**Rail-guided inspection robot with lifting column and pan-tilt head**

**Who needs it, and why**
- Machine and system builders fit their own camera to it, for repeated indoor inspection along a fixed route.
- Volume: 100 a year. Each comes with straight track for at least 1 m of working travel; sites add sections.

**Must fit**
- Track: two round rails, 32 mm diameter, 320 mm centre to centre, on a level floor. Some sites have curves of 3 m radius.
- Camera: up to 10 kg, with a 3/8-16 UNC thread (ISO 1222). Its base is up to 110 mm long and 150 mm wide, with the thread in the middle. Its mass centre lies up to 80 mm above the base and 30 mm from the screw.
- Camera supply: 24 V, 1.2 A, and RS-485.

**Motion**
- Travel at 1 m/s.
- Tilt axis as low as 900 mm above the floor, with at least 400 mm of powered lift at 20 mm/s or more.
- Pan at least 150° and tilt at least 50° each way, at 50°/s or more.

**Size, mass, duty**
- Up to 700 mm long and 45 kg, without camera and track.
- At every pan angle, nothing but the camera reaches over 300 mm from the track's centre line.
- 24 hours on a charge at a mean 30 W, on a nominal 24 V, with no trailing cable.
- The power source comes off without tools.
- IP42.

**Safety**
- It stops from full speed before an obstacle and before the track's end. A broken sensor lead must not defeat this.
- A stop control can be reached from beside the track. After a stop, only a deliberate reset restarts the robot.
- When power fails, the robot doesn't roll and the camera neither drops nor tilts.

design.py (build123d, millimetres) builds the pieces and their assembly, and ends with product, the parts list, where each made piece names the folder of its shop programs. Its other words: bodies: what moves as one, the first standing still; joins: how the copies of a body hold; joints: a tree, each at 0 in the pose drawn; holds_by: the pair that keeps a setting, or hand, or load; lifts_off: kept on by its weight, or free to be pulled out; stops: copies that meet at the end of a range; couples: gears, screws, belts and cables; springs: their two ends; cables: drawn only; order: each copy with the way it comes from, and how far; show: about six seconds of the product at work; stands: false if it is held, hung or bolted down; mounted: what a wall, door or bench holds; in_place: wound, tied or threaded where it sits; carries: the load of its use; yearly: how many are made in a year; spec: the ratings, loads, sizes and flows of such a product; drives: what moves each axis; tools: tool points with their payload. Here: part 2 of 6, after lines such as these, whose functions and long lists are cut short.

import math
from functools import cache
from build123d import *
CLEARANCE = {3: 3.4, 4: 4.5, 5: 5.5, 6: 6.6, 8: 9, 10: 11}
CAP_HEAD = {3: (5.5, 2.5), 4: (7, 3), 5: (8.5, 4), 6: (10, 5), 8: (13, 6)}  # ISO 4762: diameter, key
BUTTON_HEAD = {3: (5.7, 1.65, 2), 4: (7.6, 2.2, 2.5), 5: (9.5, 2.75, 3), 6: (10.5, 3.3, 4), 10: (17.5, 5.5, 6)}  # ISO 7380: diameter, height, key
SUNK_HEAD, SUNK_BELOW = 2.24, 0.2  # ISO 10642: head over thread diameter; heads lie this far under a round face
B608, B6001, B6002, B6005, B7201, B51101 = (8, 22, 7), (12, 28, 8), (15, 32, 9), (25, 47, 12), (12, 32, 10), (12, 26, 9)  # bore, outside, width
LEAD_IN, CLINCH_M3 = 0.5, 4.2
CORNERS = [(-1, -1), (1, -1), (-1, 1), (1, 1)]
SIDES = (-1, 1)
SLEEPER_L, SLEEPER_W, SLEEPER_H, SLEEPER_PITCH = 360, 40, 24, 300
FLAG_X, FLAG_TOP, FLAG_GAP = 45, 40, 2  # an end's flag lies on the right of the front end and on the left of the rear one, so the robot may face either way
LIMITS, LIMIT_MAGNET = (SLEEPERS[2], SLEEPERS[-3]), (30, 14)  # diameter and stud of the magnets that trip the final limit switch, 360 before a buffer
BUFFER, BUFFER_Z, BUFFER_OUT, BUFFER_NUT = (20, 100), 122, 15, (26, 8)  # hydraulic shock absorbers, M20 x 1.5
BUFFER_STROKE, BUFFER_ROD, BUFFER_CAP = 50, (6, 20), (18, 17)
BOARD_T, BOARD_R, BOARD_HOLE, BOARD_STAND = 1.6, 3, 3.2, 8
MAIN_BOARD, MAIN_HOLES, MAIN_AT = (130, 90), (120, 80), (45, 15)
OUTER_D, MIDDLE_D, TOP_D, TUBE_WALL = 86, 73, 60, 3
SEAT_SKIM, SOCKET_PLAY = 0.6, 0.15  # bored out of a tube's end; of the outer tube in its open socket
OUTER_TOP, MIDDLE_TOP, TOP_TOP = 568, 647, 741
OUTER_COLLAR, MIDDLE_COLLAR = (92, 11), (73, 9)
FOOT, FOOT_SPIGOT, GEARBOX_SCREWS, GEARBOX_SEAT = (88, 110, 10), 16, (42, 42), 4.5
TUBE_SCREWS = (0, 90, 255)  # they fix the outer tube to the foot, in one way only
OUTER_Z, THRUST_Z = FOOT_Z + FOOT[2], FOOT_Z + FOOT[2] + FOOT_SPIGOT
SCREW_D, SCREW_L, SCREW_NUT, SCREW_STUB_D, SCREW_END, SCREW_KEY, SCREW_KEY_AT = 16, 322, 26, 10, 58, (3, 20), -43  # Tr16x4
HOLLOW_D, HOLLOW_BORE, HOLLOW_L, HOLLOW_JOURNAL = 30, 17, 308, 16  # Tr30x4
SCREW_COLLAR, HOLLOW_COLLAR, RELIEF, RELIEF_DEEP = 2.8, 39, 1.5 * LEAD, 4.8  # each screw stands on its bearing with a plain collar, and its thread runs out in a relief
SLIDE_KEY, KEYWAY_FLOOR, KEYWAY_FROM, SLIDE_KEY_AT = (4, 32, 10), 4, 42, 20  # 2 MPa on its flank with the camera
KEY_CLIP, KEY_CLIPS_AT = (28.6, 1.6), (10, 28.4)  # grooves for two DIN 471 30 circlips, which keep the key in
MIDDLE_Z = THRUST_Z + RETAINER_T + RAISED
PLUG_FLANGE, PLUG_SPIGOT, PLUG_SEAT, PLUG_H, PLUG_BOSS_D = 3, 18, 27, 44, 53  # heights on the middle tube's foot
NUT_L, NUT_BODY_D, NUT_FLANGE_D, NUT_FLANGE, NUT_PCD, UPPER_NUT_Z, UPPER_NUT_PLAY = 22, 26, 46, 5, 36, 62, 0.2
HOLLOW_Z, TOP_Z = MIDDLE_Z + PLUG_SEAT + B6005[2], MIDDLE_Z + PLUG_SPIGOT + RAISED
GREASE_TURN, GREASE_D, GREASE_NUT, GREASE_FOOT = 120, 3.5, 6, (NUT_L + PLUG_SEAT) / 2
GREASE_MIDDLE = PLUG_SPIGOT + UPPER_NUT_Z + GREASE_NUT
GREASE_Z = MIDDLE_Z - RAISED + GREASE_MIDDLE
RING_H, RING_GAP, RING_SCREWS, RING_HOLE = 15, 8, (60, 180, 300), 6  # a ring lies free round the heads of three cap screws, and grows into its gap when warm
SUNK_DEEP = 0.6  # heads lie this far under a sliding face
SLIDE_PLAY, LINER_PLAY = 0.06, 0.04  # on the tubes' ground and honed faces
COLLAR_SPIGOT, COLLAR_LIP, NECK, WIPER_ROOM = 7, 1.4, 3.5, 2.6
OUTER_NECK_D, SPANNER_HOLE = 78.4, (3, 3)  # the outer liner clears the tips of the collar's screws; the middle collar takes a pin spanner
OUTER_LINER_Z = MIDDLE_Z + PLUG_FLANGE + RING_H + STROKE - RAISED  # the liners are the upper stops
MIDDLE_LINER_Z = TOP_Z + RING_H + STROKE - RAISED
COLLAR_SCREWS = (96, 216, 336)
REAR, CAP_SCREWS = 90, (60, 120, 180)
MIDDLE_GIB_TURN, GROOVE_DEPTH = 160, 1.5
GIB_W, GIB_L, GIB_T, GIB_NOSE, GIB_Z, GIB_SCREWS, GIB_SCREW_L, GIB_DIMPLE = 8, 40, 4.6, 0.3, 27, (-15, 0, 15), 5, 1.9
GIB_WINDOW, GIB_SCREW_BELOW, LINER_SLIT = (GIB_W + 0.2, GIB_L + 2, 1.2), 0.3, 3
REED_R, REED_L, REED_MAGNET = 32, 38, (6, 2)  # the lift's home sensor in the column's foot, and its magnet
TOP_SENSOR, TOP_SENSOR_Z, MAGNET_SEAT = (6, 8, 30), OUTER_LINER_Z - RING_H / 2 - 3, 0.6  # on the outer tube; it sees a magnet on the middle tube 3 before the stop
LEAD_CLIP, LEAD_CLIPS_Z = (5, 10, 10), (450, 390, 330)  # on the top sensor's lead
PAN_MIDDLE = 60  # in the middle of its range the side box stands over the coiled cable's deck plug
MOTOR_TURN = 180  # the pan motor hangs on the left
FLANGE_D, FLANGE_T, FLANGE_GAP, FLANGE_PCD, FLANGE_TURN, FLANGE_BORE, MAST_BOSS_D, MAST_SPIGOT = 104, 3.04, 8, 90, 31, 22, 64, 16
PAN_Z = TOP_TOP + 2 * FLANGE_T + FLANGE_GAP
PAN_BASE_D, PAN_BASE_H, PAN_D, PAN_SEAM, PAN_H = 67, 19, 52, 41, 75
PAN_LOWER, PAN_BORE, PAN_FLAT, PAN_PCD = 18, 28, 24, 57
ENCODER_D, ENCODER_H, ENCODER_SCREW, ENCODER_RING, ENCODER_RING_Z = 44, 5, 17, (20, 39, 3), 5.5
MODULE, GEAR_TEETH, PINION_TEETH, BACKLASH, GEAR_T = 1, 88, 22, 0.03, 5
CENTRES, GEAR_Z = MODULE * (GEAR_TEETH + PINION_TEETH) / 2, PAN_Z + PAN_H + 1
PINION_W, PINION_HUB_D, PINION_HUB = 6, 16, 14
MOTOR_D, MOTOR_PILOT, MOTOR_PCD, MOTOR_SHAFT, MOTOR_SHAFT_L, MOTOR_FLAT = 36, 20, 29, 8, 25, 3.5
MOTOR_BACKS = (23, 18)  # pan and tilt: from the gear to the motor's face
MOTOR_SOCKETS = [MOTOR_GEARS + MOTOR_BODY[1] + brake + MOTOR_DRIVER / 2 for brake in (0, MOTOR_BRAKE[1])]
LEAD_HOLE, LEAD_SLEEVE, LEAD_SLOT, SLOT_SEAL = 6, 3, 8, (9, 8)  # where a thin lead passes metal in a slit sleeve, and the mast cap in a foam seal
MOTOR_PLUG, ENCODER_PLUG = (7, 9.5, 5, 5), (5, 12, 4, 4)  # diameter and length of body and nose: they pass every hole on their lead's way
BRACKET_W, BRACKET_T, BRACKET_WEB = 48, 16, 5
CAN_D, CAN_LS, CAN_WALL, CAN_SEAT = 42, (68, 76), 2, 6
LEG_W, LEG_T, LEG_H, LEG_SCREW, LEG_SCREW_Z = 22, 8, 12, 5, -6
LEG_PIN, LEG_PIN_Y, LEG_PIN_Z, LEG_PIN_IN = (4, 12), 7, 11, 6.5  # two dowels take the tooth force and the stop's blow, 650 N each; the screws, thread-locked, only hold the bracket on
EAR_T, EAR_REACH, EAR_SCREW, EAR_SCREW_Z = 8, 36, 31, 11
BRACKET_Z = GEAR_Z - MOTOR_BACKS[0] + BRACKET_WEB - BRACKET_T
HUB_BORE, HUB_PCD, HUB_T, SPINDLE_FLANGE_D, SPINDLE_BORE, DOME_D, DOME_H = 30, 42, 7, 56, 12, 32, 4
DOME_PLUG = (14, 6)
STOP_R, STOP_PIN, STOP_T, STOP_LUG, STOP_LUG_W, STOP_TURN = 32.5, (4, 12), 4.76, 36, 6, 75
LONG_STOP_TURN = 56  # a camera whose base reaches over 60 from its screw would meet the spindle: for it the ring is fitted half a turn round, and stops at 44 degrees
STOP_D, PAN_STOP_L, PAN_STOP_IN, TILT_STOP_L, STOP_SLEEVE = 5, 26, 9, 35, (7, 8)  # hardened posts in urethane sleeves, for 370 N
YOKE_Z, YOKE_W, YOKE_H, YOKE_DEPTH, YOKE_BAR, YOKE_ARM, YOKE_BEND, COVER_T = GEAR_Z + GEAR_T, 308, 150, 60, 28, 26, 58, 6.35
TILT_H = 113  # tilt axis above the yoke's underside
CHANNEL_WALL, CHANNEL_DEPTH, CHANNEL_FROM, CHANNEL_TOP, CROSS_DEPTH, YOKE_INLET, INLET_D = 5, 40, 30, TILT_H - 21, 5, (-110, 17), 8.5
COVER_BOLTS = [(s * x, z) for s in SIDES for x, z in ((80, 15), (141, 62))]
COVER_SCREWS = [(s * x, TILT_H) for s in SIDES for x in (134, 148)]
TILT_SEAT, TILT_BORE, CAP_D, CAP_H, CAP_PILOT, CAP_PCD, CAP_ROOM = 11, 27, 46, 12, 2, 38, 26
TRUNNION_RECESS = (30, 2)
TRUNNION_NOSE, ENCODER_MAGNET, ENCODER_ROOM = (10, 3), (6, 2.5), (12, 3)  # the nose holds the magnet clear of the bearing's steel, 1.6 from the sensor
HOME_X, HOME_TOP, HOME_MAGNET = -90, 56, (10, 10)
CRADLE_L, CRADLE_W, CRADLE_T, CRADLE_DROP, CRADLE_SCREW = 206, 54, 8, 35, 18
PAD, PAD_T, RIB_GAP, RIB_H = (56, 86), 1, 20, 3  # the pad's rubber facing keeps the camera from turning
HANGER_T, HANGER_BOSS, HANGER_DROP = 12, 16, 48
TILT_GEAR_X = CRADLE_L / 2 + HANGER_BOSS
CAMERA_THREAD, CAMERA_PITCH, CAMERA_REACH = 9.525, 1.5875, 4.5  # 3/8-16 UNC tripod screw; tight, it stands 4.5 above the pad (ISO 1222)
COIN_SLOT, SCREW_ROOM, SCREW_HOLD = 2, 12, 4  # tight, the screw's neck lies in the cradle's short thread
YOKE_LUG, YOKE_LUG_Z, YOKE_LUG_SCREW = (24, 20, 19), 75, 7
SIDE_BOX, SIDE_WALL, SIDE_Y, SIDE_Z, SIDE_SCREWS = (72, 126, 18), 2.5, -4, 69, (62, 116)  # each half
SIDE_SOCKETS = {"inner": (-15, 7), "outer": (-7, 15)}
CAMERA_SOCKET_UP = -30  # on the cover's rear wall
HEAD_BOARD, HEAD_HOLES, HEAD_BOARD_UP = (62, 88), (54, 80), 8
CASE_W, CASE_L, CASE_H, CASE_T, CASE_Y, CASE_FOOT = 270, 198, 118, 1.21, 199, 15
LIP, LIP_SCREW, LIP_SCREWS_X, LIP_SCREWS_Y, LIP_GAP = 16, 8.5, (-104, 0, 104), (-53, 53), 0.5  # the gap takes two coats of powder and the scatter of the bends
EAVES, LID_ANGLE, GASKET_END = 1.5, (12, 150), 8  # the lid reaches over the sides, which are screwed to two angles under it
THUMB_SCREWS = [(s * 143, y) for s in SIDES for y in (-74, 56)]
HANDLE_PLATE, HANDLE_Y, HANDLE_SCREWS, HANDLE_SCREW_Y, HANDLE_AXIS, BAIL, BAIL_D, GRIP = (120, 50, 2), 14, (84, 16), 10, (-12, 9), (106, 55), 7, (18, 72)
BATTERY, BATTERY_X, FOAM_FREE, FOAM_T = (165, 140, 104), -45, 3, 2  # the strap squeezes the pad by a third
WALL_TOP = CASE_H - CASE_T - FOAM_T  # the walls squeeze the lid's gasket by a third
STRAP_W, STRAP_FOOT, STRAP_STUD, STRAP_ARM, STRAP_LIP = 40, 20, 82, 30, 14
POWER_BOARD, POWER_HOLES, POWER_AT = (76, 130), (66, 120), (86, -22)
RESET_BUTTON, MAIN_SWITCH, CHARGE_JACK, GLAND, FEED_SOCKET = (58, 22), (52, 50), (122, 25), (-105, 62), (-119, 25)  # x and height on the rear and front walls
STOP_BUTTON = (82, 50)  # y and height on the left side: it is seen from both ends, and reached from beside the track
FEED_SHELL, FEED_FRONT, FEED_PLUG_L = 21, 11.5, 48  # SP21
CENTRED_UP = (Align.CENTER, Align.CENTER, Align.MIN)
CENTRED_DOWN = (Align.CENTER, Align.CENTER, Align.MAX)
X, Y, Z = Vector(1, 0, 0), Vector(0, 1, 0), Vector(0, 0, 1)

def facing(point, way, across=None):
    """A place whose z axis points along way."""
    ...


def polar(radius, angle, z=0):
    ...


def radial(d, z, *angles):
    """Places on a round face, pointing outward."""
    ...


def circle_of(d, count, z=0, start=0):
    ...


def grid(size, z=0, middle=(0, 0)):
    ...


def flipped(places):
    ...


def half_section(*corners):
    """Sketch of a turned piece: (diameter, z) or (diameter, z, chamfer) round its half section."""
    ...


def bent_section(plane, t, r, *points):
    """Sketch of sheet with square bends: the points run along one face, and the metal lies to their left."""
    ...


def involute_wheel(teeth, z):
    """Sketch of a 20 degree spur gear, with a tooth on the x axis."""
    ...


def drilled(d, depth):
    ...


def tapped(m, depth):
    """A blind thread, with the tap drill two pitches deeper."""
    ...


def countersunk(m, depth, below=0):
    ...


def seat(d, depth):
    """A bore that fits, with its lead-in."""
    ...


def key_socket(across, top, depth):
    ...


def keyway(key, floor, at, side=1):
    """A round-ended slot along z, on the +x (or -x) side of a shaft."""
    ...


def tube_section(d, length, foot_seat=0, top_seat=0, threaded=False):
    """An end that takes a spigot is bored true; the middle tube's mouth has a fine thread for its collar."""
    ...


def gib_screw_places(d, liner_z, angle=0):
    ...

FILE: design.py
def gib_groove(d, length):
    """A 90 degree V along the +x side of a tube."""
    with BuildSketch() as vee:
        Polygon((d / 2 - GROOVE_DEPTH, 0), (d / 2, -GROOVE_DEPTH), (d / 2, GROOVE_DEPTH), align=None)
    extrude(vee.sketch, length, dir=Z, mode=Mode.SUBTRACT)


def make_outer_tube():
    with BuildPart() as tube:
        revolve(tube_section(OUTER_D, OUTER_TOP - OUTER_Z), Axis.Z)
        with Locations(*gib_screw_places(OUTER_D, OUTER_LINER_Z - OUTER_Z, REAR)):
            drilled(4, TUBE_WALL + 1)  # M4
        with Locations(*radial(OUTER_D, FOOT_SPIGOT / 2, *TUBE_SCREWS)):
            countersunk(4, TUBE_WALL + 1, SUNK_BELOW)
        with Locations(*radial(OUTER_D, OUTER_TOP - OUTER_Z - COLLAR_SPIGOT / 2, *COLLAR_SCREWS), *radial(OUTER_D, GREASE_Z - OUTER_Z, GREASE_TURN)):
            drilled(3, TUBE_WALL + 1)  # M3
    return tube.part


def make_middle_tube():
    foot = MIDDLE_Z + PLUG_FLANGE
    with BuildPart() as tube:
        revolve(tube_section(MIDDLE_D, MIDDLE_TOP - foot, foot_seat=PLUG_SPIGOT - PLUG_FLANGE, threaded=True), Axis.Z)
        gib_groove(MIDDLE_D, MIDDLE_TOP - foot)
        with Locations(*gib_screw_places(MIDDLE_D, MIDDLE_LINER_Z - foot, MIDDLE_GIB_TURN - REAR)):
            drilled(4, TUBE_WALL + 1)  # M4
        with Locations(*radial(MIDDLE_D, RING_H / 2, *RING_SCREWS)):
            drilled(CLEARANCE[3], TUBE_WALL + 1)
        with Locations(*radial(MIDDLE_D, RING_H / 2, 0)):  # for the top sensor's magnet, in the ring's gap
            drilled(REED_MAGNET[0] + 0.1, MAGNET_SEAT)
        with Locations(*[radial(MIDDLE_D, z - PLUG_FLANGE, GREASE_TURN - REAR)[0] for z in (GREASE_FOOT, GREASE_MIDDLE)]):
            drilled(GREASE_D, TUBE_WALL + 1)
    return tube.part


def make_top_tube():
    length = TOP_TOP - TOP_Z
    with BuildPart() as tube:
        revolve(tube_section(TOP_D, length, top_seat=MAST_SPIGOT), Axis.Z)
        gib_groove(TOP_D, length)
        with Locations(*radial(TOP_D, RING_H / 2, *RING_SCREWS)):
            drilled(3, TUBE_WALL + 1)  # M3
        with Locations(*radial(TOP_D, UPPER_NUT_Z + NUT_L / 2, *RING_SCREWS)):
            countersunk(3, TUBE_WALL + 1, SUNK_DEEP)
        with Locations(*radial(TOP_D, length - MAST_SPIGOT / 2, *(a - MIDDLE_GIB_TURN for a in CAP_SCREWS))):
            countersunk(3, TUBE_WALL + 1, SUNK_BELOW)
        with Locations(*radial(TOP_D, UPPER_NUT_Z + GREASE_NUT, GREASE_TURN - MIDDLE_GIB_TURN)):
            drilled(GREASE_D, TUBE_WALL + 1)
    return tube.part


def make_outer_collar():
    """A cap over the outer tube's mouth, the liner and the wiper; three screws hold it to the tube's wall."""
    d, top, skirt, room, lip = OUTER_COLLAR[0], OUTER_COLLAR[1] - COLLAR_SPIGOT, OUTER_D + SOCKET_PLAY, MIDDLE_D + NECK, MIDDLE_D + 0.6
    with BuildPart() as collar:
        revolve(half_section((skirt, -COLLAR_SPIGOT, LEAD_IN), (d, -COLLAR_SPIGOT, 1), (d, top, LEAD_IN), (lip, top), (lip, WIPER_ROOM), (room, WIPER_ROOM), (room, 0), (skirt, 0)), Axis.Z)
        with Locations(*radial(d, -COLLAR_SPIGOT / 2, *COLLAR_SCREWS)):
            drilled(CLEARANCE[3], (d - skirt) / 2 + 0.5)
    return collar.part


def make_middle_collar():
    """Screws into the middle tube's mouth with thread lock, over the liner's neck and the wiper."""
    (d, h), thread, bore, lip = MIDDLE_COLLAR, MIDDLE_D - 2 * TUBE_WALL + 1, TOP_D + NECK, TOP_D + 0.6
    with BuildPart() as collar:
        revolve(half_section((bore, -COLLAR_SPIGOT, 0.3), (thread, -COLLAR_SPIGOT, 0.7), (thread, -1.5), (thread - 1.4, -1.5), (thread - 1.4, 0), (d, 0), (d, h, LEAD_IN), (lip, h), (lip, h - COLLAR_LIP), (bore, h - COLLAR_LIP)), Axis.Z)
        with Locations(*radial(d, h / 2, 0)):
            drilled(*SPANNER_HOLE)
    return collar.part


def liner(tube_d, inner_d, length, neck, top):
    """Guides the next tube, and stops it at the top of its stroke. It hangs on its gib, and is slit, so that warmth doesn't change its fit."""
    d, bore, shoulder = tube_d - 2 * TUBE_WALL - LINER_PLAY, inner_d + SLIDE_PLAY, length - COLLAR_SPIGOT
    with BuildPart() as part:
        revolve(half_section((bore, 0, LEAD_IN), (d, 0, LEAD_IN), (d, shoulder), (neck, shoulder), (neck, top, 0.3), (bore, top)), Axis.Z)
        Box(d, LINER_SLIT, top, align=(Align.MIN, Align.CENTER, Align.MIN), mode=Mode.SUBTRACT)
        with BuildSketch(Plane.YZ):
            with Locations((0, GIB_Z)):
                RectangleRounded(*GIB_WINDOW)
        extrude(amount=d, mode=Mode.SUBTRACT)
    return part.part


def make_outer_liner():
    length = OUTER_TOP - OUTER_LINER_Z
    return liner(OUTER_D, MIDDLE_D, length, OUTER_NECK_D, length)


def make_middle_liner():
    length = MIDDLE_TOP - MIDDLE_LINER_Z
    return liner(MIDDLE_D, TOP_D, length, TOP_D + NECK - 0.1, length + MIDDLE_COLLAR[1] - COLLAR_LIP - WIPER_ROOM)


def guide_ring(tube_d, around_d):
    """Sits on a tube's foot and runs in the tube around it; it is slit like the liners."""
    d = around_d - 2 * TUBE_WALL - SLIDE_PLAY
    with BuildPart() as ring:
        revolve(half_section((tube_d, 0), (d, 0, LEAD_IN), (d, RING_H, LEAD_IN), (tube_d, RING_H)), Axis.Z)
        Box(d, RING_GAP, RING_H, align=(Align.MIN, Align.CENTER, Align.MIN), mode=Mode.SUBTRACT)
        with Locations(*radial(d, RING_H / 2, *RING_SCREWS)):
            drilled(RING_HOLE, 5)
    return ring.part


def make_middle_ring():
    return guide_ring(MIDDLE_D, OUTER_D)


def make_top_ring():
    return guide_ring(TOP_D, MIDDLE_D)


GIB_SECTION = [(GIB_NOSE, -GIB_NOSE), (GIB_W / 2, -GIB_W / 2), (GIB_T, -GIB_W / 2), (GIB_T, GIB_W / 2), (GIB_W / 2, GIB_W / 2), (GIB_NOSE, GIB_NOSE)]


def make_gib():
    """Its origin is the root of the groove; the screws' points sit in three dimples."""
    with BuildPart() as gib:
        with BuildSketch():
            Polygon(*GIB_SECTION, align=None)
        extrude(amount=GIB_L / 2, both=True)
        with Locations(*[facing((GIB_T, 0, z), X) for z in GIB_SCREWS]):
            drilled(1.5, GIB_DIMPLE + 0.6)
            Cone(0.5, GIB_DIMPLE + 0.2, GIB_DIMPLE - 0.3, align=CENTRED_DOWN, mode=Mode.SUBTRACT)
    return gib.part


def relief(d, collar):
    """Corners of the groove between a screw's collar and its thread."""
    return [(d, collar), (d - RELIEF_DEEP, collar), (d - RELIEF_DEEP, collar + RELIEF), (d, collar + RELIEF)]


def make_lift_screw():
    journal = B7201[0]
    with BuildPart() as screw:
        revolve(half_section((0, -SCREW_END), (SCREW_STUB_D - 0.03, -SCREW_END, LEAD_IN), (SCREW_STUB_D - 0.03, -SCREW_NUT), (journal, -SCREW_NUT, 0.7), (journal, 0), (SCREW_D, 0),
                             *relief(SCREW_D, SCREW_COLLAR), (SCREW_D, SCREW_L, RELIEF_DEEP / 2), (0, SCREW_L)), Axis.Z)
        keyway(SCREW_KEY, SCREW_STUB_D / 2 - 1.8, SCREW_KEY_AT)
        keyway((SLIDE_KEY[0] + 0.06, SCREW_L), KEYWAY_FLOOR, KEYWAY_FROM + SCREW_L / 2)  # runs out at the top; its edges are chamfered and deburred
    return screw.part


def make_hollow_screw():
    journal, clip, (floor, width) = B6005[0], -B6005[2], KEY_CLIP
    grooves = [corner for z in KEY_CLIPS_AT for corner in ((HOLLOW_D, z), (floor, z), (floor, z + width), (HOLLOW_D, z + width))]
    with BuildPart() as screw:  # groove for a DIN 471 25 circlip
        revolve(half_section((HOLLOW_BORE, -HOLLOW_JOURNAL), (journal, -HOLLOW_JOURNAL, LEAD_IN), (journal, clip - 1.3), (23.9, clip - 1.3), (23.9, clip), (journal, clip), (journal, 0),
                             (HOLLOW_D, 0), *grooves, *relief(HOLLOW_D, HOLLOW_COLLAR), (HOLLOW_D, HOLLOW_L, RELIEF_DEEP / 2), (HOLLOW_BORE, HOLLOW_L)), Axis.Z)
        keyway((SLIDE_KEY[0] + 0.02, SLIDE_KEY[1] + 0.02), HOLLOW_BORE / 2 - 1, SLIDE_KEY_AT)
    return screw.part


def make_slide_key():
    with BuildPart() as key:
        with BuildSketch():
            SlotOverall(SLIDE_KEY[1], SLIDE_KEY[0])
        extrude(amount=SLIDE_KEY[2])
    return key.part


REED_SPOT = polar(REED_R - 1, 180 - REAR)


def make_middle_foot():
    spigot, d, clip = MIDDLE_D - 2 * TUBE_WALL + SEAT_SKIM - 0.06, B6005[1], PLUG_SEAT + B6005[2]
    with BuildPart() as foot:  # groove for a DIN 472 47 circlip
        revolve(half_section((NUT_FLANGE_D + 0.4, 0), (MIDDLE_D, 0, LEAD_IN), (MIDDLE_D, PLUG_FLANGE), (spigot, PLUG_FLANGE), (spigot, PLUG_SPIGOT, LEAD_IN), (PLUG_BOSS_D, PLUG_SPIGOT), (PLUG_BOSS_D, PLUG_H, LEAD_IN),
                             (d, PLUG_H, LEAD_IN), (d, clip + 1.85), (49.5, clip + 1.85), (49.5, clip), (d, clip), (d, PLUG_SEAT), (41, PLUG_SEAT), (41, NUT_L), (NUT_BODY_D, NUT_L),
                             (NUT_BODY_D, NUT_FLANGE, LEAD_IN), (NUT_FLANGE_D + 0.4, NUT_FLANGE)), Axis.Z)
        with Locations(*flipped(circle_of(NUT_PCD, 3, NUT_FLANGE))):
            tapped(4, 9)
        with Locations(*flipped([Pos(REED_SPOT)])):
            drilled(REED_MAGNET[0] + 0.1, REED_MAGNET[1])
        with Locations(*radial(spigot, PLUG_FLANGE + RING_H / 2, *RING_SCREWS)):
            tapped(3, 7)
        with Locations(*radial(PLUG_BOSS_D, GREASE_FOOT, GREASE_TURN - REAR)):
            drilled(GREASE_D, 7)
    return foot.part


def make_lower_nut():
    with BuildPart() as nut:
        revolve(half_section((SCREW_D, 0), (NUT_FLANGE_D, 0, LEAD_IN), (NUT_FLANGE_D, NUT_FLANGE), (NUT_BODY_D - 0.05, NUT_FLANGE), (NUT_BODY_D - 0.05, NUT_L, LEAD_IN), (SCREW_D, NUT_L)), Axis.Z)
        with Locations(*flipped(circle_of(NUT_PCD, 3))):
            countersunk(4, NUT_FLANGE, SUNK_BELOW)
    return nut.part


def make_upper_nut():
    d = TOP_D - 2 * TUBE_WALL - UPPER_NUT_PLAY
    with BuildPart() as nut:
        revolve(half_section((HOLLOW_D, 0), (d, 0, LEAD_IN), (d, NUT_L, LEAD_IN), (HOLLOW_D, NUT_L)), Axis.Z)
        with Locations(*radial(d, NUT_L / 2, *RING_SCREWS)):
            tapped(3, 8.5)
        with Locations(*radial(d, GREASE_NUT, GREASE_TURN - MIDDLE_GIB_TURN)):
            drilled(GREASE_D, (d - HOLLOW_D) / 2 + 1)
    return nut.part


# ================================================================ pan
def motor_notch():
    with BuildSketch(Plane.XY.offset(-1)) as notch:
        with Locations((CENTRES, 0)):
            Circle(CAN_D / 2 + 1)
    extrude(notch.sketch, FLANGE_T + 2, mode=Mode.SUBTRACT)


def make_mast_cap():
    spigot, boss, pilot = TOP_D - 2 * TUBE_WALL + SEAT_SKIM - 0.06, FLANGE_T + FLANGE_GAP - 0.2, FLANGE_BORE - 0.3
    with BuildPart() as cap:
        revolve(half_section((36, -MAST_SPIGOT, LEAD_IN), (spigot, -MAST_SPIGOT, LEAD_IN), (spigot, 0), (FLANGE_D, 0), (FLANGE_D, FLANGE_T), (MAST_BOSS_D, FLANGE_T), (MAST_BOSS_D, boss, LEAD_IN),
                             (pilot, boss), (pilot, boss + 2.5, LEAD_IN), (16, boss + 2.5), (16, 0), (36, 0)), Axis.Z)
        motor_notch()
        with Locations(*circle_of(FLANGE_PCD, 4, FLANGE_T, FLANGE_TURN)):
            drilled(CLEARANCE[6], FLANGE_T)
        with Locations(*radial(spigot, -MAST_SPIGOT / 2, *(a - MOTOR_TURN for a in CAP_SCREWS))):
            drilled(3, 10)  # M3
        with Locations((0, 0, FLANGE_T)):  # the motor's plug and lead lie in it, and lift off with the head
            Box(MAST_BOSS_D, LEAD_SLOT, 2 * FLANGE_GAP, align=(Align.MIN, Align.CENTER, Align.MIN), mode=Mode.SUBTRACT)
    return cap.part


def make_head_flange():
    with BuildPart() as flange:
        with BuildSketch():
            Circle(FLANGE_D / 2)
            Circle(FLANGE_BORE / 2, mode=Mode.SUBTRACT)
            with Locations(*circle_of(FLANGE_PCD, 4, start=FLANGE_TURN)):
                Circle(CLEARANCE[6] / 2, mode=Mode.SUBTRACT)
        extrude(amount=FLANGE_T)
        motor_notch()
        with Locations(*flipped(circle_of(PAN_PCD, 6, start=30) + circle_of(2 * ENCODER_SCREW, 2, start=90))):
            countersunk(3, FLANGE_T)
    return flange.part


def leg_pins(way, z=0):
    """Where the pan bracket's dowels cross its joint with the housing."""
    return [facing((PAN_FLAT, s * LEG_PIN_Y, z + LEG_PIN_Z), way) for s in SIDES]


def dowel_hole(d, depth):
    seat(d, depth + 0.6)
    drilled(round(d - 0.3, 1), depth + 2)  # room for the reamer's chips


def make_pan_housing():
    d, low, high = B6005[1], PAN_LOWER + B6005[2], PAN_H - B6005[2]
    with BuildPart() as housing:
        revolve(half_section((d + 1, 0, LEAD_IN), (PAN_BASE_D, 0, LEAD_IN), (PAN_BASE_D, PAN_BASE_H, LEAD_IN), (PAN_D, PAN_BASE_H), (PAN_D, PAN_SEAM - 0.4), (PAN_D - 0.8, PAN_SEAM - 0.4), (PAN_D - 0.8, PAN_SEAM + 0.4),
                             (PAN_D, PAN_SEAM + 0.4), (PAN_D, PAN_H, LEAD_IN), (d, PAN_H, LEAD_IN), (d, high), (41, high), (41, high - 1), (PAN_BORE, high - 1), (PAN_BORE, low + 1), (41, low + 1), (41, low),
                             (d, low), (d, PAN_LOWER), (d + 1, PAN_LOWER - 1)), Axis.Z)
        with Locations((PAN_FLAT, 0, BRACKET_Z - PAN_Z - LEG_H - 0.2)):  # flat for the motor bracket
            Box(5, PAN_D, LEG_H + BRACKET_T + 0.4, align=(Align.MIN, Align.CENTER, Align.MIN), mode=Mode.SUBTRACT)
        with Locations(*[facing((PAN_FLAT, s * LEG_SCREW, BRACKET_Z - PAN_Z + LEG_SCREW_Z), X) for s in SIDES]):
            drilled(4, 14)  # M4
        with Locations(*leg_pins(X, BRACKET_Z - PAN_Z)):
            dowel_hole(LEG_PIN[0] - 0.02, LEG_PIN_IN)
        with Locations(*flipped(circle_of(PAN_PCD, 6, start=30))):
            tapped(3, 8)
    return housing.part


def make_pan_spindle():
    flange, shoulder, nut = YOKE_Z + YOKE_BAR - PAN_Z, PAN_H, PAN_LOWER - 8
    hub, d, stub, end = HUB_BORE - 0.03, B6005[0], ENCODER_RING[0] - 0.04, ENCODER_RING_Z
    with BuildPart() as spindle:  # M25 x 1.5 for the lock nut
        revolve(half_section((SPINDLE_BORE, end, LEAD_IN), (stub, end, 0.3), (stub, end + ENCODER_RING[2]), (22.5, end + ENCODER_RING[2]), (22.5, nut), (d, nut, 1), (d, shoulder), (hub, shoulder, 0.3), (hub, flange),
                             (SPINDLE_FLANGE_D, flange), (SPINDLE_FLANGE_D, flange + HUB_T, 1), (DOME_PLUG[0], flange + HUB_T, LEAD_IN),
                             (DOME_PLUG[0], flange + HUB_T - DOME_PLUG[1] - 1), (SPINDLE_BORE, flange + HUB_T - DOME_PLUG[1] - 1)), Axis.Z)
        with Locations(*circle_of(HUB_PCD, 4, flange + HUB_T, 45)):
            countersunk(4, HUB_T)
        with Locations(*radial(hub, flange - YOKE_BAR / 2, -90)):  # way of the motor's lead
            drilled(9, hub / 2 - 3)
    return spindle.part


def make_spindle_cap():
    with BuildPart() as cap:
        revolve(half_section((0, -DOME_PLUG[1]), (DOME_PLUG[0] + 0.06, -DOME_PLUG[1], LEAD_IN), (DOME_PLUG[0] + 0.06, 0), (DOME_D, 0), (DOME_D, 2), (DOME_D / 2, DOME_H), (0, DOME_H)), Axis.Z)
    return cap.part


def make_head_gear():
    with BuildPart() as gear:
        extrude(involute_wheel(GEAR_TEETH, 0), GEAR_T, dir=Z)
        with Locations((0, 0, GEAR_T)):
            seat(HUB_BORE, GEAR_T)
            with Locations(*circle_of(HUB_PCD, 4, start=45)):
                drilled(4, GEAR_T)  # M4
            with Locations(polar(STOP_R, -PAN_MIDDLE)):
                drilled(STOP_PIN[0] - 0.02, GEAR_T)
    return gear.part


def make_pinion():
    with BuildPart() as pinion:
        revolve(half_section((MOTOR_SHAFT, 0, LEAD_IN), (PINION_HUB_D, 0, LEAD_IN), (PINION_HUB_D, PINION_HUB), (MOTOR_SHAFT, PINION_HUB)), Axis.Z)
        extrude(involute_wheel(PINION_TEETH, PINION_HUB), PINION_W, dir=Z)
        with Locations((0, 0, PINION_HUB + PINION_W)):
            drilled(MOTOR_SHAFT, PINION_W)
        with Locations(*radial(PINION_HUB_D, PINION_HUB / 2, 0)):
            drilled(4, PINION_HUB_D / 2 - 2)  # M4
    return pinion.part


def motor_seat():
    """What both motor brackets have: seats of motor and can, the motor's screws and the can's set screw."""
    with Locations(*flipped([Pos(CENTRES, 0)])):
        drilled(CAN_D + 0.1, CAN_SEAT)
        drilled(MOTOR_D + 0.6, BRACKET_T - BRACKET_WEB)
        drilled(MOTOR_PILOT + 0.02, BRACKET_T)
    with Locations(*[Pos(CENTRES, 0) * p for p in circle_of(MOTOR_PCD, 4, BRACKET_T, 45)]):
        countersunk(3, BRACKET_WEB)
    with Locations(facing((CENTRES + BRACKET_W / 2, 0, CAN_SEAT / 2), X)):
        drilled(3, 4)  # M3


def make_pan_bracket():
    with BuildPart() as bracket:
        with BuildSketch() as outline:
            with Locations((PAN_FLAT, 0)):
                Rectangle(CENTRES + BRACKET_W / 2 - PAN_FLAT, BRACKET_W, align=(Align.MIN, Align.CENTER))
            fillet(outline.vertices(), 4)
        extrude(amount=BRACKET_T)
        with Locations((PAN_FLAT, 0)):
            Box(LEG_T, LEG_W, LEG_H, align=(Align.MIN, Align.CENTER, Align.MAX))
        motor_seat()
        with Locations(*[facing((PAN_FLAT + LEG_T, s * LEG_SCREW, LEG_SCREW_Z), X) for s in SIDES]):
            countersunk(4, LEG_T)
        with Locations(*leg_pins(-X)):
            dowel_hole(LEG_PIN[0] + 0.02, LEG_PIN[1] - LEG_PIN_IN)
        with Locations((STOP_R, 0, BRACKET_T)):
            drilled(STOP_D - 0.02, PAN_STOP_IN + 0.6)
            drilled(STOP_D - 0.3, PAN_STOP_IN + 2)  # room for the reamer's chips
    return bracket.part


def make_tilt_bracket():
    with BuildPart() as bracket:
        with BuildSketch() as outline:
            with Locations((YOKE_DEPTH / 2, 0)):
                Rectangle(CENTRES + (BRACKET_W - YOKE_DEPTH) / 2, BRACKET_W, align=(Align.MIN, Align.CENTER))
                Rectangle(EAR_T, 2 * EAR_REACH, align=(Align.MIN, Align.CENTER))
            fillet(outline.vertices().group_by(Axis.X)[-1], 4)
            fillet(outline.vertices().group_by(Axis.X)[1].filter_by(lambda v: abs(v.Y) < EAR_SCREW), 2.5)
        extrude(amount=BRACKET_T)
        motor_seat()
        with Locations(*[facing((YOKE_DEPTH / 2 + EAR_T, s * EAR_SCREW, EAR_SCREW_Z), X) for s in SIDES]):
            drilled(CLEARANCE[4], EAR_T)
    return bracket.part


def motor_can(length, socket):
    bore, face = CAN_D - 2 * CAN_WALL, length - CAN_SEAT + BRACKET_T - BRACKET_WEB
    with BuildPart() as can:
        revolve(half_section((0, 0), (CAN_D, 0, 1), (CAN_D, length, LEAD_IN), (bore, length), (bore, CAN_WALL), (0, CAN_WALL)), Axis.Z)
        with Locations(*radial(CAN_D, face - socket, 180)):  # the motor's plug goes in through it, once the can is on
            drilled(MOTOR_PLUG[0], 2 * CAN_WALL)
    return can.part


def make_pan_can():
    return motor_can(CAN_LS[0], MOTOR_SOCKETS[0])


def make_tilt_can():
    return motor_can(CAN_LS[1], MOTOR_SOCKETS[1])


# ================================================================ yoke and tilt
def yoke_outline(plane, inset=0, top=YOKE_H):
    """The U, or a channel that follows it."""
    with BuildSketch(plane) as u:
        with Locations((0, inset)):
            Rectangle(YOKE_W - 2 * inset, top - inset, align=(Align.CENTER, Align.MIN))
        fillet(u.vertices().group_by(Axis.Y)[0], YOKE_BEND - inset)
        with BuildSketch(mode=Mode.SUBTRACT) as gap:
            with Locations((0, YOKE_BAR - inset)):
                Rectangle(YOKE_W - 2 * (YOKE_ARM - inset), YOKE_H, align=(Align.CENTER, Align.MIN))
            fillet(gap.vertices().group_by(Axis.Y)[0], YOKE_BEND - YOKE_ARM + inset)
        fillet(u.vertices().group_by(Axis.Y)[-1], 7 if inset else 1)
    return u.sketch


YOKE_FRONT = COVER_T - YOKE_DEPTH / 2
ARM_FACES = [facing((s * YOKE_W / 2, 0, TILT_H), X * s, Y) for s in SIDES]
LUGS = [facing((s * YOKE_W / 2, 0, YOKE_LUG_Z), X * s, Z) for s in SIDES]
TILT_BRACKET_X = -TILT_GEAR_X - GEAR_T - MOTOR_BACKS[1] + BRACKET_WEB - BRACKET_T
EAR_SCREW_X = TILT_BRACKET_X + EAR_SCREW_Z
SENSOR_LEAD = (13, TILT_H - 29)

def make_yoke():
    front = Plane.XZ.offset(-YOKE_FRONT)
    with BuildPart() as yoke:
        extrude(yoke_outline(front), YOKE_DEPTH - COVER_T, dir=Y)
        extrude(yoke_outline(front, CHANNEL_WALL, CHANNEL_TOP), CHANNEL_DEPTH, dir=Y, mode=Mode.SUBTRACT)  # cable way
        with BuildSketch(front.offset(-CROSS_DEPTH)):  # left solid round the spindle
            Rectangle(2 * CHANNEL_FROM + 16, YOKE_BAR, align=(Align.CENTER, Align.MIN))
            with Locations(*[(s * (CHANNEL_FROM + 8), YOKE_BAR / 2) for s in SIDES]):
                RectangleRounded(20, YOKE_BAR - 2 * CHANNEL_WALL, 7, mode=Mode.SUBTRACT)
        extrude(amount=CHANNEL_DEPTH - CROSS_DEPTH, dir=Y)
        with Locations((0, 0, YOKE_BAR)):
            seat(HUB_BORE, YOKE_BAR)
            with Locations(*circle_of(HUB_PCD, 4, start=45)):
                drilled(CLEARANCE[4], YOKE_BAR)
            with Locations((HOME_X, 0)):
                drilled(8, YOKE_BAR)  # M8 x 1
        with Locations(facing((0, YOKE_FRONT, YOKE_BAR / 2), -Y)):
            drilled(9, 16)
        with Locations(facing((YOKE_INLET[0], YOKE_DEPTH / 2, YOKE_INLET[1]), Y)):
            drilled(INLET_D, 20)
        with Locations(*[facing((x, YOKE_DEPTH / 2, z), Y) for x, z in COVER_BOLTS]):
            drilled(6, 20)  # M6
        with Locations(*[facing((x, YOKE_FRONT, z), -Y) for x, z in COVER_SCREWS]):
            tapped(3, 4.8)
        with Locations(*ARM_FACES):
            seat(B6002[1], TILT_SEAT)
            drilled(TILT_BORE, YOKE_ARM)
            with Locations(*circle_of(CAP_PCD, 4, start=45)):
                tapped(3, 6)
        with Locations(*LUGS):
            with Locations(*[(s * YOKE_LUG_SCREW, 0) for s in SIDES]):
                drilled(4, CHANNEL_WALL + 1)  # M4
        with Locations(*[facing((EAR_SCREW_X, YOKE_DEPTH / 2, TILT_H + s * EAR_SCREW), Y) for s in SIDES]):
            tapped(4, 9.5)
        with Locations(facing((YOKE_W / 2, 0, TILT_H + STOP_R), X)):
            drilled(STOP_D - 0.02, YOKE_ARM)
        with Locations(facing((YOKE_W / 2, *SENSOR_LEAD), X)):
            drilled(LEAD_HOLE, CHANNEL_WALL + 1)
    return yoke.part


def make_yoke_cover():
    with BuildPart() as cover:
        extrude(yoke_outline(Plane.XY), COVER_T, dir=Z)
        with Locations(*[(*p, COVER_T) for p in COVER_BOLTS]):
            drilled(CLEARANCE[6], COVER_T)
        with Locations(*[(*p, COVER_T) for p in COVER_SCREWS]):
            drilled(CLEARANCE[3], COVER_T)
    return cover.part


def make_yoke_lug():
    with BuildPart() as lug:
        with BuildSketch():
            RectangleRounded(*YOKE_LUG[:2], 1.5)
        extrude(amount=YOKE_LUG[2])
        with Locations(*[(s * YOKE_LUG_SCREW, 0, YOKE_LUG[2]) for s in SIDES]):
            countersunk(4, YOKE_LUG[2])
        with Locations(facing((0, YOKE_LUG[1] / 2, 11), Y)):
            drilled(6.5, YOKE_LUG[1])
    return lug.part


def make_bearing_cap():
    pilot = B6002[1] - 0.06
    with BuildPart() as cap:
        revolve(half_section((CAP_ROOM, -CAP_PILOT), (pilot, -CAP_PILOT, 0.3), (pilot, 0), (CAP_D, 0), (CAP_D, CAP_H - 4, LEAD_IN), (28, CAP_H - 4), (28, CAP_H, 1), (0, CAP_H), (0, CAP_H - 4), (CAP_ROOM, CAP_H - 4)), Axis.Z)
        with Locations(*circle_of(CAP_PCD, 4, CAP_H - 4, 45)):
            countersunk(3, CAP_H - 4)
        with Locations(*radial(CAP_D, 4, 0)):  # for the sensor's plug
            drilled(ENCODER_PLUG[0], CAP_D / 2 - 10)
    return cap.part


def make_trunnion():
    hub, gear, bearing = HUB_BORE - 0.03, HANGER_BOSS + GEAR_T, (YOKE_W - CRADLE_L) / 2 - TILT_SEAT - 0.1
    end, (nose, nose_l), (recess, depth) = bearing + B6002[2], TRUNNION_NOSE, TRUNNION_RECESS
    with BuildPart() as trunnion:
        revolve(half_section((0, depth - HUB_T), (recess, depth - HUB_T), (recess, -HUB_T), (CRADLE_W, -HUB_T, 1), (CRADLE_W, 0), (hub, 0), (hub, gear, LEAD_IN), (19, gear), (19, bearing),
                             (B6002[0], bearing), (B6002[0], end, LEAD_IN), (nose, end), (nose, end + nose_l, 0.3), (0, end + nose_l)), Axis.Z)
        with Locations(*flipped(circle_of(HUB_PCD, 4, -HUB_T, 45))):
            countersunk(4, HUB_T)
        with Locations((0, 0, end + nose_l)):  # for the angle sensor's magnet
            drilled(ENCODER_MAGNET[0] + 0.1, 2)
    return trunnion.part


def make_hanger():
    with BuildPart() as hanger:
        with BuildSketch() as outline:
            Circle(CRADLE_W / 2)
            Rectangle(CRADLE_W, HANGER_DROP, align=(Align.CENTER, Align.MAX))
            fillet(outline.vertices().group_by(Axis.Y)[0], 4)
        extrude(amount=HANGER_T)
        Cylinder(CRADLE_W / 2, HANGER_BOSS, align=CENTRED_UP)
        with Locations((0, 0, HANGER_BOSS)):
            seat(HUB_BORE, HANGER_BOSS)
            with Locations(*circle_of(HUB_PCD, 4, start=45)):
                drilled(CLEARANCE[4], HANGER_BOSS)
        with Locations(*[(s * CRADLE_SCREW, -CRADLE_DROP - CRADLE_T / 2, HANGER_T) for s in SIDES]):
            countersunk(4, HANGER_T)
    return hanger.part


def make_stop_ring():
    with BuildPart() as ring:
        with BuildSketch():
            Circle(CRADLE_W / 2)
            with Locations(*[Rot(0, 0, angle) for s in SIDES for angle in (90 + s * STOP_TURN, 270 + s * LONG_STOP_TURN)]):
                Rectangle(STOP_LUG, STOP_LUG_W, align=(Align.MIN, Align.CENTER))
            Circle(HUB_BORE / 2 + 0.15, mode=Mode.SUBTRACT)
        extrude(amount=STOP_T)
        with Locations(*circle_of(HUB_PCD, 4, STOP_T, 45)):
            drilled(4, STOP_T)  # M4
    return ring.part


def make_cradle():
    with BuildPart() as cradle:
        with BuildSketch() as outline:
            Rectangle(CRADLE_L, CRADLE_W)
            RectangleRounded(*PAD, 4)
            fillet(outline.vertices().filter_by(lambda v: abs(v.X) < PAD[0] and abs(v.Y) < CRADLE_W / 2 + 1), 7)
        extrude(amount=-CRADLE_T)
        with BuildSketch(Plane.XY.offset(-CRADLE_T)):  # two ribs
            RectangleRounded(*PAD, 4)
            Rectangle(RIB_GAP, PAD[1], mode=Mode.SUBTRACT)
        extrude(amount=-RIB_H)
        drilled(CAMERA_THREAD, CRADLE_T)  # keeps the camera screw captive
        drilled(SCREW_ROOM, CRADLE_T - SCREW_HOLD)
        with Locations((HOME_X, 0)):
            drilled(HOME_MAGNET[0] + 0.1, CRADLE_T)
        with Locations(*[facing((sx * CRADLE_L / 2, sy * CRADLE_SCREW, -CRADLE_T / 2), X * sx) for sx, sy in CORNERS]):
            tapped(4, 10)
    return cradle.part


def make_camera_pad():
    with BuildPart() as pad:
        with BuildSketch():
            RectangleRounded(*PAD, 4)
            Circle(SCREW_ROOM / 2, mode=Mode.SUBTRACT)
        extrude(amount=PAD_T)
    return pad.part


CAMERA_HEAD = -CAMERA_REACH - PAD_T - CRADLE_T
CAMERA_NECK = CAMERA_HEAD + SCREW_HOLD + 1


def make_camera_screw():
    end = CAMERA_HEAD - 5
    with BuildPart() as screw:
        revolve(half_section((0, end), (16, end, 1), (16, CAMERA_HEAD, LEAD_IN), (7, CAMERA_HEAD), (7, CAMERA_NECK), (CAMERA_THREAD, CAMERA_NECK), (CAMERA_THREAD, 0, 1), (0, 0)), Axis.Z)
        with Locations((0, 0, end)):
            Box(20, COIN_SLOT, COIN_SLOT, align=CENTRED_UP, mode=Mode.SUBTRACT)
    return screw.part


def side_half(sockets):
    """One half of the electronics box, open toward +z."""
    w, h, t = SIDE_BOX
    with BuildPart() as half:
        with BuildSketch():
            RectangleRounded(w, h, 2)
        extrude(amount=t)
        with BuildSketch(Plane.XY.offset(SIDE_WALL)) as room:
            Rectangle(w - 2 * SIDE_WALL, h - 2 * SIDE_WALL)
            with GridLocations(w, h, 2, 2):  # corner posts
                RectangleRounded(18, 18, 1.5, mode=Mode.SUBTRACT)
            fillet(room.vertices().filter_by(lambda v: abs(v.X) > w / 2 - SIDE_WALL - 0.1 or abs(v.Y) > h / 2 - SIDE_WALL - 0.1), 3.5)
        extrude(amount=t, mode=Mode.SUBTRACT)
        with Locations(*[facing((x, -h / 2, (t + SIDE_WALL) / 2), -Y) for x in sockets]):  # GX12
            drilled(12.2, SIDE_WALL)
    return half.part


def make_side_box():
    with BuildPart() as box:
        add(side_half([-y for y in SIDE_SOCKETS["inner"]]))
        with Locations(*grid(SIDE_SCREWS, SIDE_BOX[2])):
            tapped(3, 8.5)
        with Locations(*[(SIDE_Y, YOKE_LUG_Z - SIDE_Z + s * YOKE_LUG_SCREW, SIDE_WALL) for s in SIDES]):
            drilled(CLEARANCE[4], SIDE_WALL)
        with Locations(*grid(HEAD_HOLES, SIDE_WALL, (0, HEAD_BOARD_UP))):
            drilled(CLINCH_M3, SIDE_WALL)
    return box.part


def make_side_cover():
    with BuildPart() as cover:
        add(side_half(SIDE_SOCKETS["outer"]))
        with Locations(*flipped(grid(SIDE_SCREWS))):
            countersunk(3, SIDE_BOX[2])
        with Locations(facing((SIDE_BOX[0] / 2, CAMERA_SOCKET_UP, (SIDE_BOX[2] + SIDE_WALL) / 2), X)):  # for the camera's socket
            drilled(12.2, SIDE_WALL)
    return cover.part


# ================================================================ power box
def wall_places(x, z, side, out=0):
    """On the front (-1) or rear (1) wall, pointing outward."""
    return facing((x, side * (CASE_L / 2 + out), z), Y * side, X)


def lid_screw_places(end_out, side_out):
    ends = [wall_places(x, CASE_H - LIP_SCREW, s, end_out) for s in SIDES for x in LIP_SCREWS_X]
    return ends, [facing((s * (CASE_W / 2 + side_out), y, CASE_H - LIP_SCREW), X * s) for s in SIDES for y in LIP_SCREWS_Y]


STRAP_STUDS = [(BATTERY_X, s * STRAP_STUD) for s in SIDES]


def make_power_case():
    y, t, top = CASE_L / 2, CASE_T, WALL_TOP
    with BuildPart() as case:
        extrude(bent_section(Plane.YZ, t, t, (-y, top), (-y, 0), (y, 0), (y, top)), CASE_W / 2, both=True)
        with BuildSketch():  # the floor runs on as two feet
            RectangleRounded(CASE_W + 2 * CASE_FOOT, CASE_L - 10, 4)
        extrude(amount=t)
        with Locations(*[(*p, t) for p in THUMB_SCREWS]):
            drilled(6, t)
        with Locations(*lid_screw_places(0, 0)[0], *grid(POWER_HOLES, t, POWER_AT)):
            drilled(CLINCH_M3, t)
        with Locations(*[(*p, t) for p in STRAP_STUDS]):
            drilled(4, t)
        with Locations(wall_places(*GLAND, -1)):
            drilled(12.3, t)
        with Locations(wall_places(*FEED_SOCKET, -1)):
            drilled(FEED_SHELL + 0.3, t)
        with Locations(wall_places(*RESET_BUTTON, 1)):
            drilled(12.3, t)
        with Locations(wall_places(*CHARGE_JACK, 1)):
            drilled(8.2, t)
        with Locations(wall_places(*MAIN_SWITCH, 1)):
            Box(19.2, 12.9, t, align=CENTRED_DOWN, mode=Mode.SUBTRACT)
    return case.part


def case_side(button):
    with BuildPart() as side:
        with BuildSketch() as outline:
            with Locations((0, CASE_T)):
                Rectangle(CASE_L - 2 * CASE_T, WALL_TOP - CASE_T, align=(Align.CENTER, Align.MIN))
            fillet(outline.vertices().group_by(Axis.Y)[0], CASE_T)
            with Locations(*[(y, CASE_H - LIP_SCREW) for y in LIP_SCREWS_Y]):
                Circle(1.9, mode=Mode.SUBTRACT)
            if button:
                with Locations(STOP_BUTTON):
                    Circle(11.2, mode=Mode.SUBTRACT)
        extrude(amount=CASE_T / 2, both=True)
    return side.part


def make_case_side():
    return case_side(button=False)


def make_button_side():
    return case_side(button=True)


def make_power_lid():
    """It overlaps all four walls, so drips run off outside."""
    y, t, low = CASE_L / 2 + CASE_T + LIP_GAP, CASE_T, CASE_H - LIP
    with BuildPart() as lid:
        extrude(bent_section(Plane.YZ, t, t, (y, low), (y, CASE_H), (-y, CASE_H), (-y, low)), CASE_W / 2 + EAVES, both=True)
        with Locations(*lid_screw_places(t + LIP_GAP, 0)[0]):
            drilled(3.8, t)
        with Locations(*grid(HANDLE_SCREWS, CASE_H, (0, HANDLE_Y + HANDLE_SCREW_Y))):
            drilled(5.4, t)
    return lid.part


def make_lid_angle():
    """Welded under the lid, inside a case side."""
    with BuildPart() as angle:
        extrude(bent_section(Plane.XZ, CASE_T, CASE_T, (0, CASE_T - LIP), (0, 0), (-LID_ANGLE[0], 0)), LID_ANGLE[1] / 2, both=True)
        with Locations(*[facing((0, y, CASE_T - LIP_SCREW), X) for y in LIP_SCREWS_Y]):
            drilled(CLINCH_M3, CASE_T)
    return angle.part


def make_lid_gasket():
    with BuildPart() as gasket:
        with BuildSketch():
            Rectangle(CASE_W + 2 * EAVES, CASE_L)
            RectangleRounded(CASE_W - 2 * (CASE_T + LIP_GAP) + 0.2, CASE_L - 2 * GASKET_END, 3, mode=Mode.SUBTRACT)
        extrude(amount=FOAM_FREE)
    return gasket.part


def make_battery_strap():
    x, y, t, h = BATTERY[0] / 2 + 0.3, BATTERY[1] / 2 + 0.5, CASE_T, FOAM_T + BATTERY[2]
    with BuildPart() as strap:
        extrude(bent_section(Plane.YZ, t, t, (-y - STRAP_FOOT, 0), (-y, 0), (-y, h), (y, h), (y, 0), (y + STRAP_FOOT, 0)), STRAP_W / 2, both=True)
        extrude(bent_section(Plane.XZ, t, t, (-x, h - STRAP_LIP), (-x, h), (x, h), (x, h - STRAP_LIP)), STRAP_ARM / 2, both=True)  # two arms hook over the pack's ends
        with Locations(*[(0, s * STRAP_STUD, t) for s in SIDES]):
            drilled(5, t)
    return strap.part


def make_battery_pad():
    with BuildPart() as pad:
        with BuildSketch():
            RectangleRounded(*BATTERY[:2], 5)
        extrude(amount=FOAM_FREE)
    return pad.part


# ================================================================ boards, all
def bare_board(size, holes):
    with BuildPart() as board:
        with BuildSketch():
            RectangleRounded(*size, BOARD_R)
            with GridLocations(*holes, 2, 2):
                Circle(BOARD_HOLE / 2, mode=Mode.SUBTRACT)
        extrude(amount=BOARD_T)
    return board.part


def make_main_board():
    return bare_board(MAIN_BOARD, MAIN_HOLES)


def make_head_board():
    return bare_board(HEAD_BOARD, HEAD_HOLES)


def make_power_board():
    return bare_board(POWER_BOARD, POWER_HOLES)


# ================================================================ bought parts
def shank(m, length, top=0):
    tip = min(0.12 * m, 0.6)
    return [(0, -length), (m, -length, tip), (m, top)]


@cache
def cap_screw(m, length):
    d, key = CAP_HEAD[m]
    with BuildPart() as screw:
        revolve(half_section(*shank(m, length), (d, 0), (d, m, m / 10), (0, m)), Axis.Z)
        key_socket(key, m, 0.55 * m)
    return screw.part


@cache
def button_screw(m, length):
    d, h, key = BUTTON_HEAD[m]
    with BuildPart() as screw:
        with BuildSketch(Plane.XZ):
            with BuildLine():
                Polyline((0.65 * key, h), (0, h), (0, -length), (0.38 * m, -length), (m / 2, 0.12 * m - length), (m / 2, 0), (d / 2, 0), (d / 2, 0.15 * h))
                RadiusArc((0.65 * key, h), (d / 2, 0.15 * h), 0.55 * d)
            make_face()
        revolve(axis=Axis.Z)
        key_socket(key, h, 0.6 * h)
    return screw.part


@cache
def sunk_screw(m, length):
    d = SUNK_HEAD * m
    with BuildPart() as screw:
        revolve(half_section(*shank(m, length, (m - d) / 2), (d, 0), (0, 0)), Axis.Z)
        key_socket(BUTTON_HEAD[m][2], 0, 0.4 * m)
    return screw.part


def set_screw(m, length):
    with BuildPart() as screw:
        revolve(half_section(*shank(m, length), (0, 0)), Axis.Z)
        key_socket(m / 2, 0, m / 2)
    return screw.part


def cone_screw(m, length):
    """ISO 4027."""
    with BuildPart() as screw:
        revolve(half_section((0, -length), (m / 10, -length), (m, 0.45 * m - length), (m, 0), (0, 0)), Axis.Z)
        key_socket(m / 2, 0, m / 2)
    return screw.part


@cache
def hexagon(bore, across, h):
    with BuildPart() as nut:
        with BuildSketch():
            RegularPolygon(across / 2, 6, major_radius=False)
        extrude(amount=h)
        edge = min(0.06 * across, h / 4)
        revolve(half_section((bore, 0), (across, 0), (1.2 * across, 1.3 * edge), (1.2 * across, h - 1.3 * edge), (across, h), (bore, h)), Axis.Z, mode=Mode.INTERSECT)
    return nut.part


def hex_bolt(m, length, across, h):
    with BuildPart() as bolt:
        add(hexagon(0, across, h))
        revolve(half_section(*shank(m, length), (0, 0)), Axis.Z)
    return bolt.part


def insert_nut():
    """ISO 7040 M5."""
    with BuildPart() as nut:
        add(hexagon(5, 8, 4.7))
        revolve(half_section((5, 4.7), (7.5, 4.7), (7.5, 6.2, 0.55), (5, 6.2)), Axis.Z)
    return nut.part


def knurled_screw(m, length, d, h):
    with BuildPart() as screw:
        revolve(half_section(*shank(m, length), (2 * m, 0), (2 * m, h / 3), (d, h / 3), (d, h, 0.6), (0, h)), Axis.Z)
        with Locations(*circle_of(d, 18, h)):
            drilled(1, h * 2 / 3)
    return screw.part


def standoff(length, stud, m=3, across=5.5):
    with BuildPart() as post:
        add(hexagon(0, across, length))
        Cylinder(m / 2, stud, align=CENTRED_DOWN)
        with Locations((0, 0, length)):
            drilled(m, 6)
    return post.part


@cache
def sleeve(bore, d, length):
    """Washers, spacers, bushes, pins and magnets."""
    with BuildPart() as part:
        revolve(half_section((bore, 0), (d, 0), (d, length), (bore, length)), Axis.Z)
    return part.part


@cache
def stepped(*corners):
    with BuildPart() as part:
        revolve(half_section(*corners), Axis.Z)
    return part.part


def inner_ring(size):
    bore, d, w = size
    land = bore + 0.32 * (d - bore)
    return stepped((bore, 0, 0.3), (land, 0), (land, w), (bore, w, 0.3))


def outer_ring(size):
    """With its balls and seals."""
    bore, d, w = size
    land, rim = bore + 0.32 * (d - bore) + 0.1, d - 0.26 * (d - bore)
    return stepped((land, 0.3), (rim, 0.3), (rim, 0), (d, 0, 0.3), (d, w, 0.3), (rim, w), (rim, w - 0.3), (land, w - 0.3))


def thrust_race():
    """Housing washer and ball cage of a 51101."""
    return stepped((14, 0), (26, 0, 0.3), (26, 2.7), (23, 2.7), (23, 3.5), (25.5, 3.5), (25.5, 5.5), (23, 5.5), (23, 6.3), (12.2, 6.3), (12.2, 3.5), (14, 3.5))


def circlip(bore, d, t, gap):
    with BuildPart() as clip:
        add(sleeve(bore, d, t))
        Box(d, gap, t, align=(Align.MIN, Align.CENTER, Align.MIN), mode=Mode.SUBTRACT)
    return clip.part


def lock_nut(bore, face, d, h):
    """DIN 981; it bears on its narrow face."""
    with BuildPart() as nut:
        revolve(half_section((bore, 0), (face, 0), (d, h / 3), (d, h), (bore, h)), Axis.Z)
        with PolarLocations(d / 2, 4):
            Box(4, d / 7, h, align=CENTRED_UP, mode=Mode.SUBTRACT)
    return nut.part


def parallel_key(size):
    with BuildPart() as key:
        with BuildSketch(Plane.YZ):
            SlotOverall(size[1], size[0], rotation=90)
        extrude(amount=size[0])
    return key.part


def wiper(bore):
    return sleeve(bore, bore + NECK, WIPER_ROOM)


def saddle(size):
    """A block that lies on the outer tube."""
    with BuildPart() as block:
        with Locations((OUTER_D / 2 + size[0], 0)):
            Box(size[0] + 1, *size[1:], align=(Align.MAX, Align.CENTER, Align.CENTER))
        Cylinder(OUTER_D / 2, size[2], mode=Mode.SUBTRACT)
    return block.part


def lead_clip():
    with BuildPart() as clip:
        add(saddle(LEAD_CLIP))
        with Locations(((OUTER_D + LEAD_CLIP[0]) / 2, 0)):
            Cylinder(1.5, LEAD_CLIP[2], mode=Mode.SUBTRACT)
    return clip.part


def foam_strip(side, length, lead=0):
    with BuildPart() as strip:
        Box(side, side, length, align=CENTRED_UP)
        if lead:
            Cylinder(lead / 2, length, align=CENTRED_UP, mode=Mode.SUBTRACT)
    return strip.part


def barrel_sensor(d, length):
    """Its face lies on z = 0."""
    return stepped((0, -length), (d, -length), (d, 0, 0.5), (0, 0))


def encoder_magnet():
    d, h = ENCODER_MAGNET
    return stepped((0, 0), (d, 0, 0.2), (d, h, 0.2), (0, h))


def limit_magnet():
    (d, stud), h = LIMIT_MAGNET, FLAG_TOP - SLEEPER_H
    return stepped((0, -stud), (8, -stud), (8, 0), (d, 0), (d, h, 1), (0, h))


def buffer_body():
    (d, length), bore, deep = BUFFER, BUFFER_ROD[0] + 0.06, BUFFER_STROKE + BUFFER_ROD[1] + 1
    return stepped((0, -length), (d, -length, 1), (d, 0, 1), (bore, 0), (bore, -deep), (0, -deep))


def buffer_rod():
    (d, inside), (cap, cap_l) = BUFFER_ROD, BUFFER_CAP
    return stepped((0, -inside), (d, -inside), (d, BUFFER_STROKE), (cap, BUFFER_STROKE), (cap, BUFFER_STROKE + cap_l, 2), (0, BUFFER_STROKE + cap_l))


def dowel(d, length):
    """ISO 8734; the chamfered end lies on z = 0."""
    return stepped((0, 0), (d, 0, 0.4), (d, length, 0.2), (0, length))
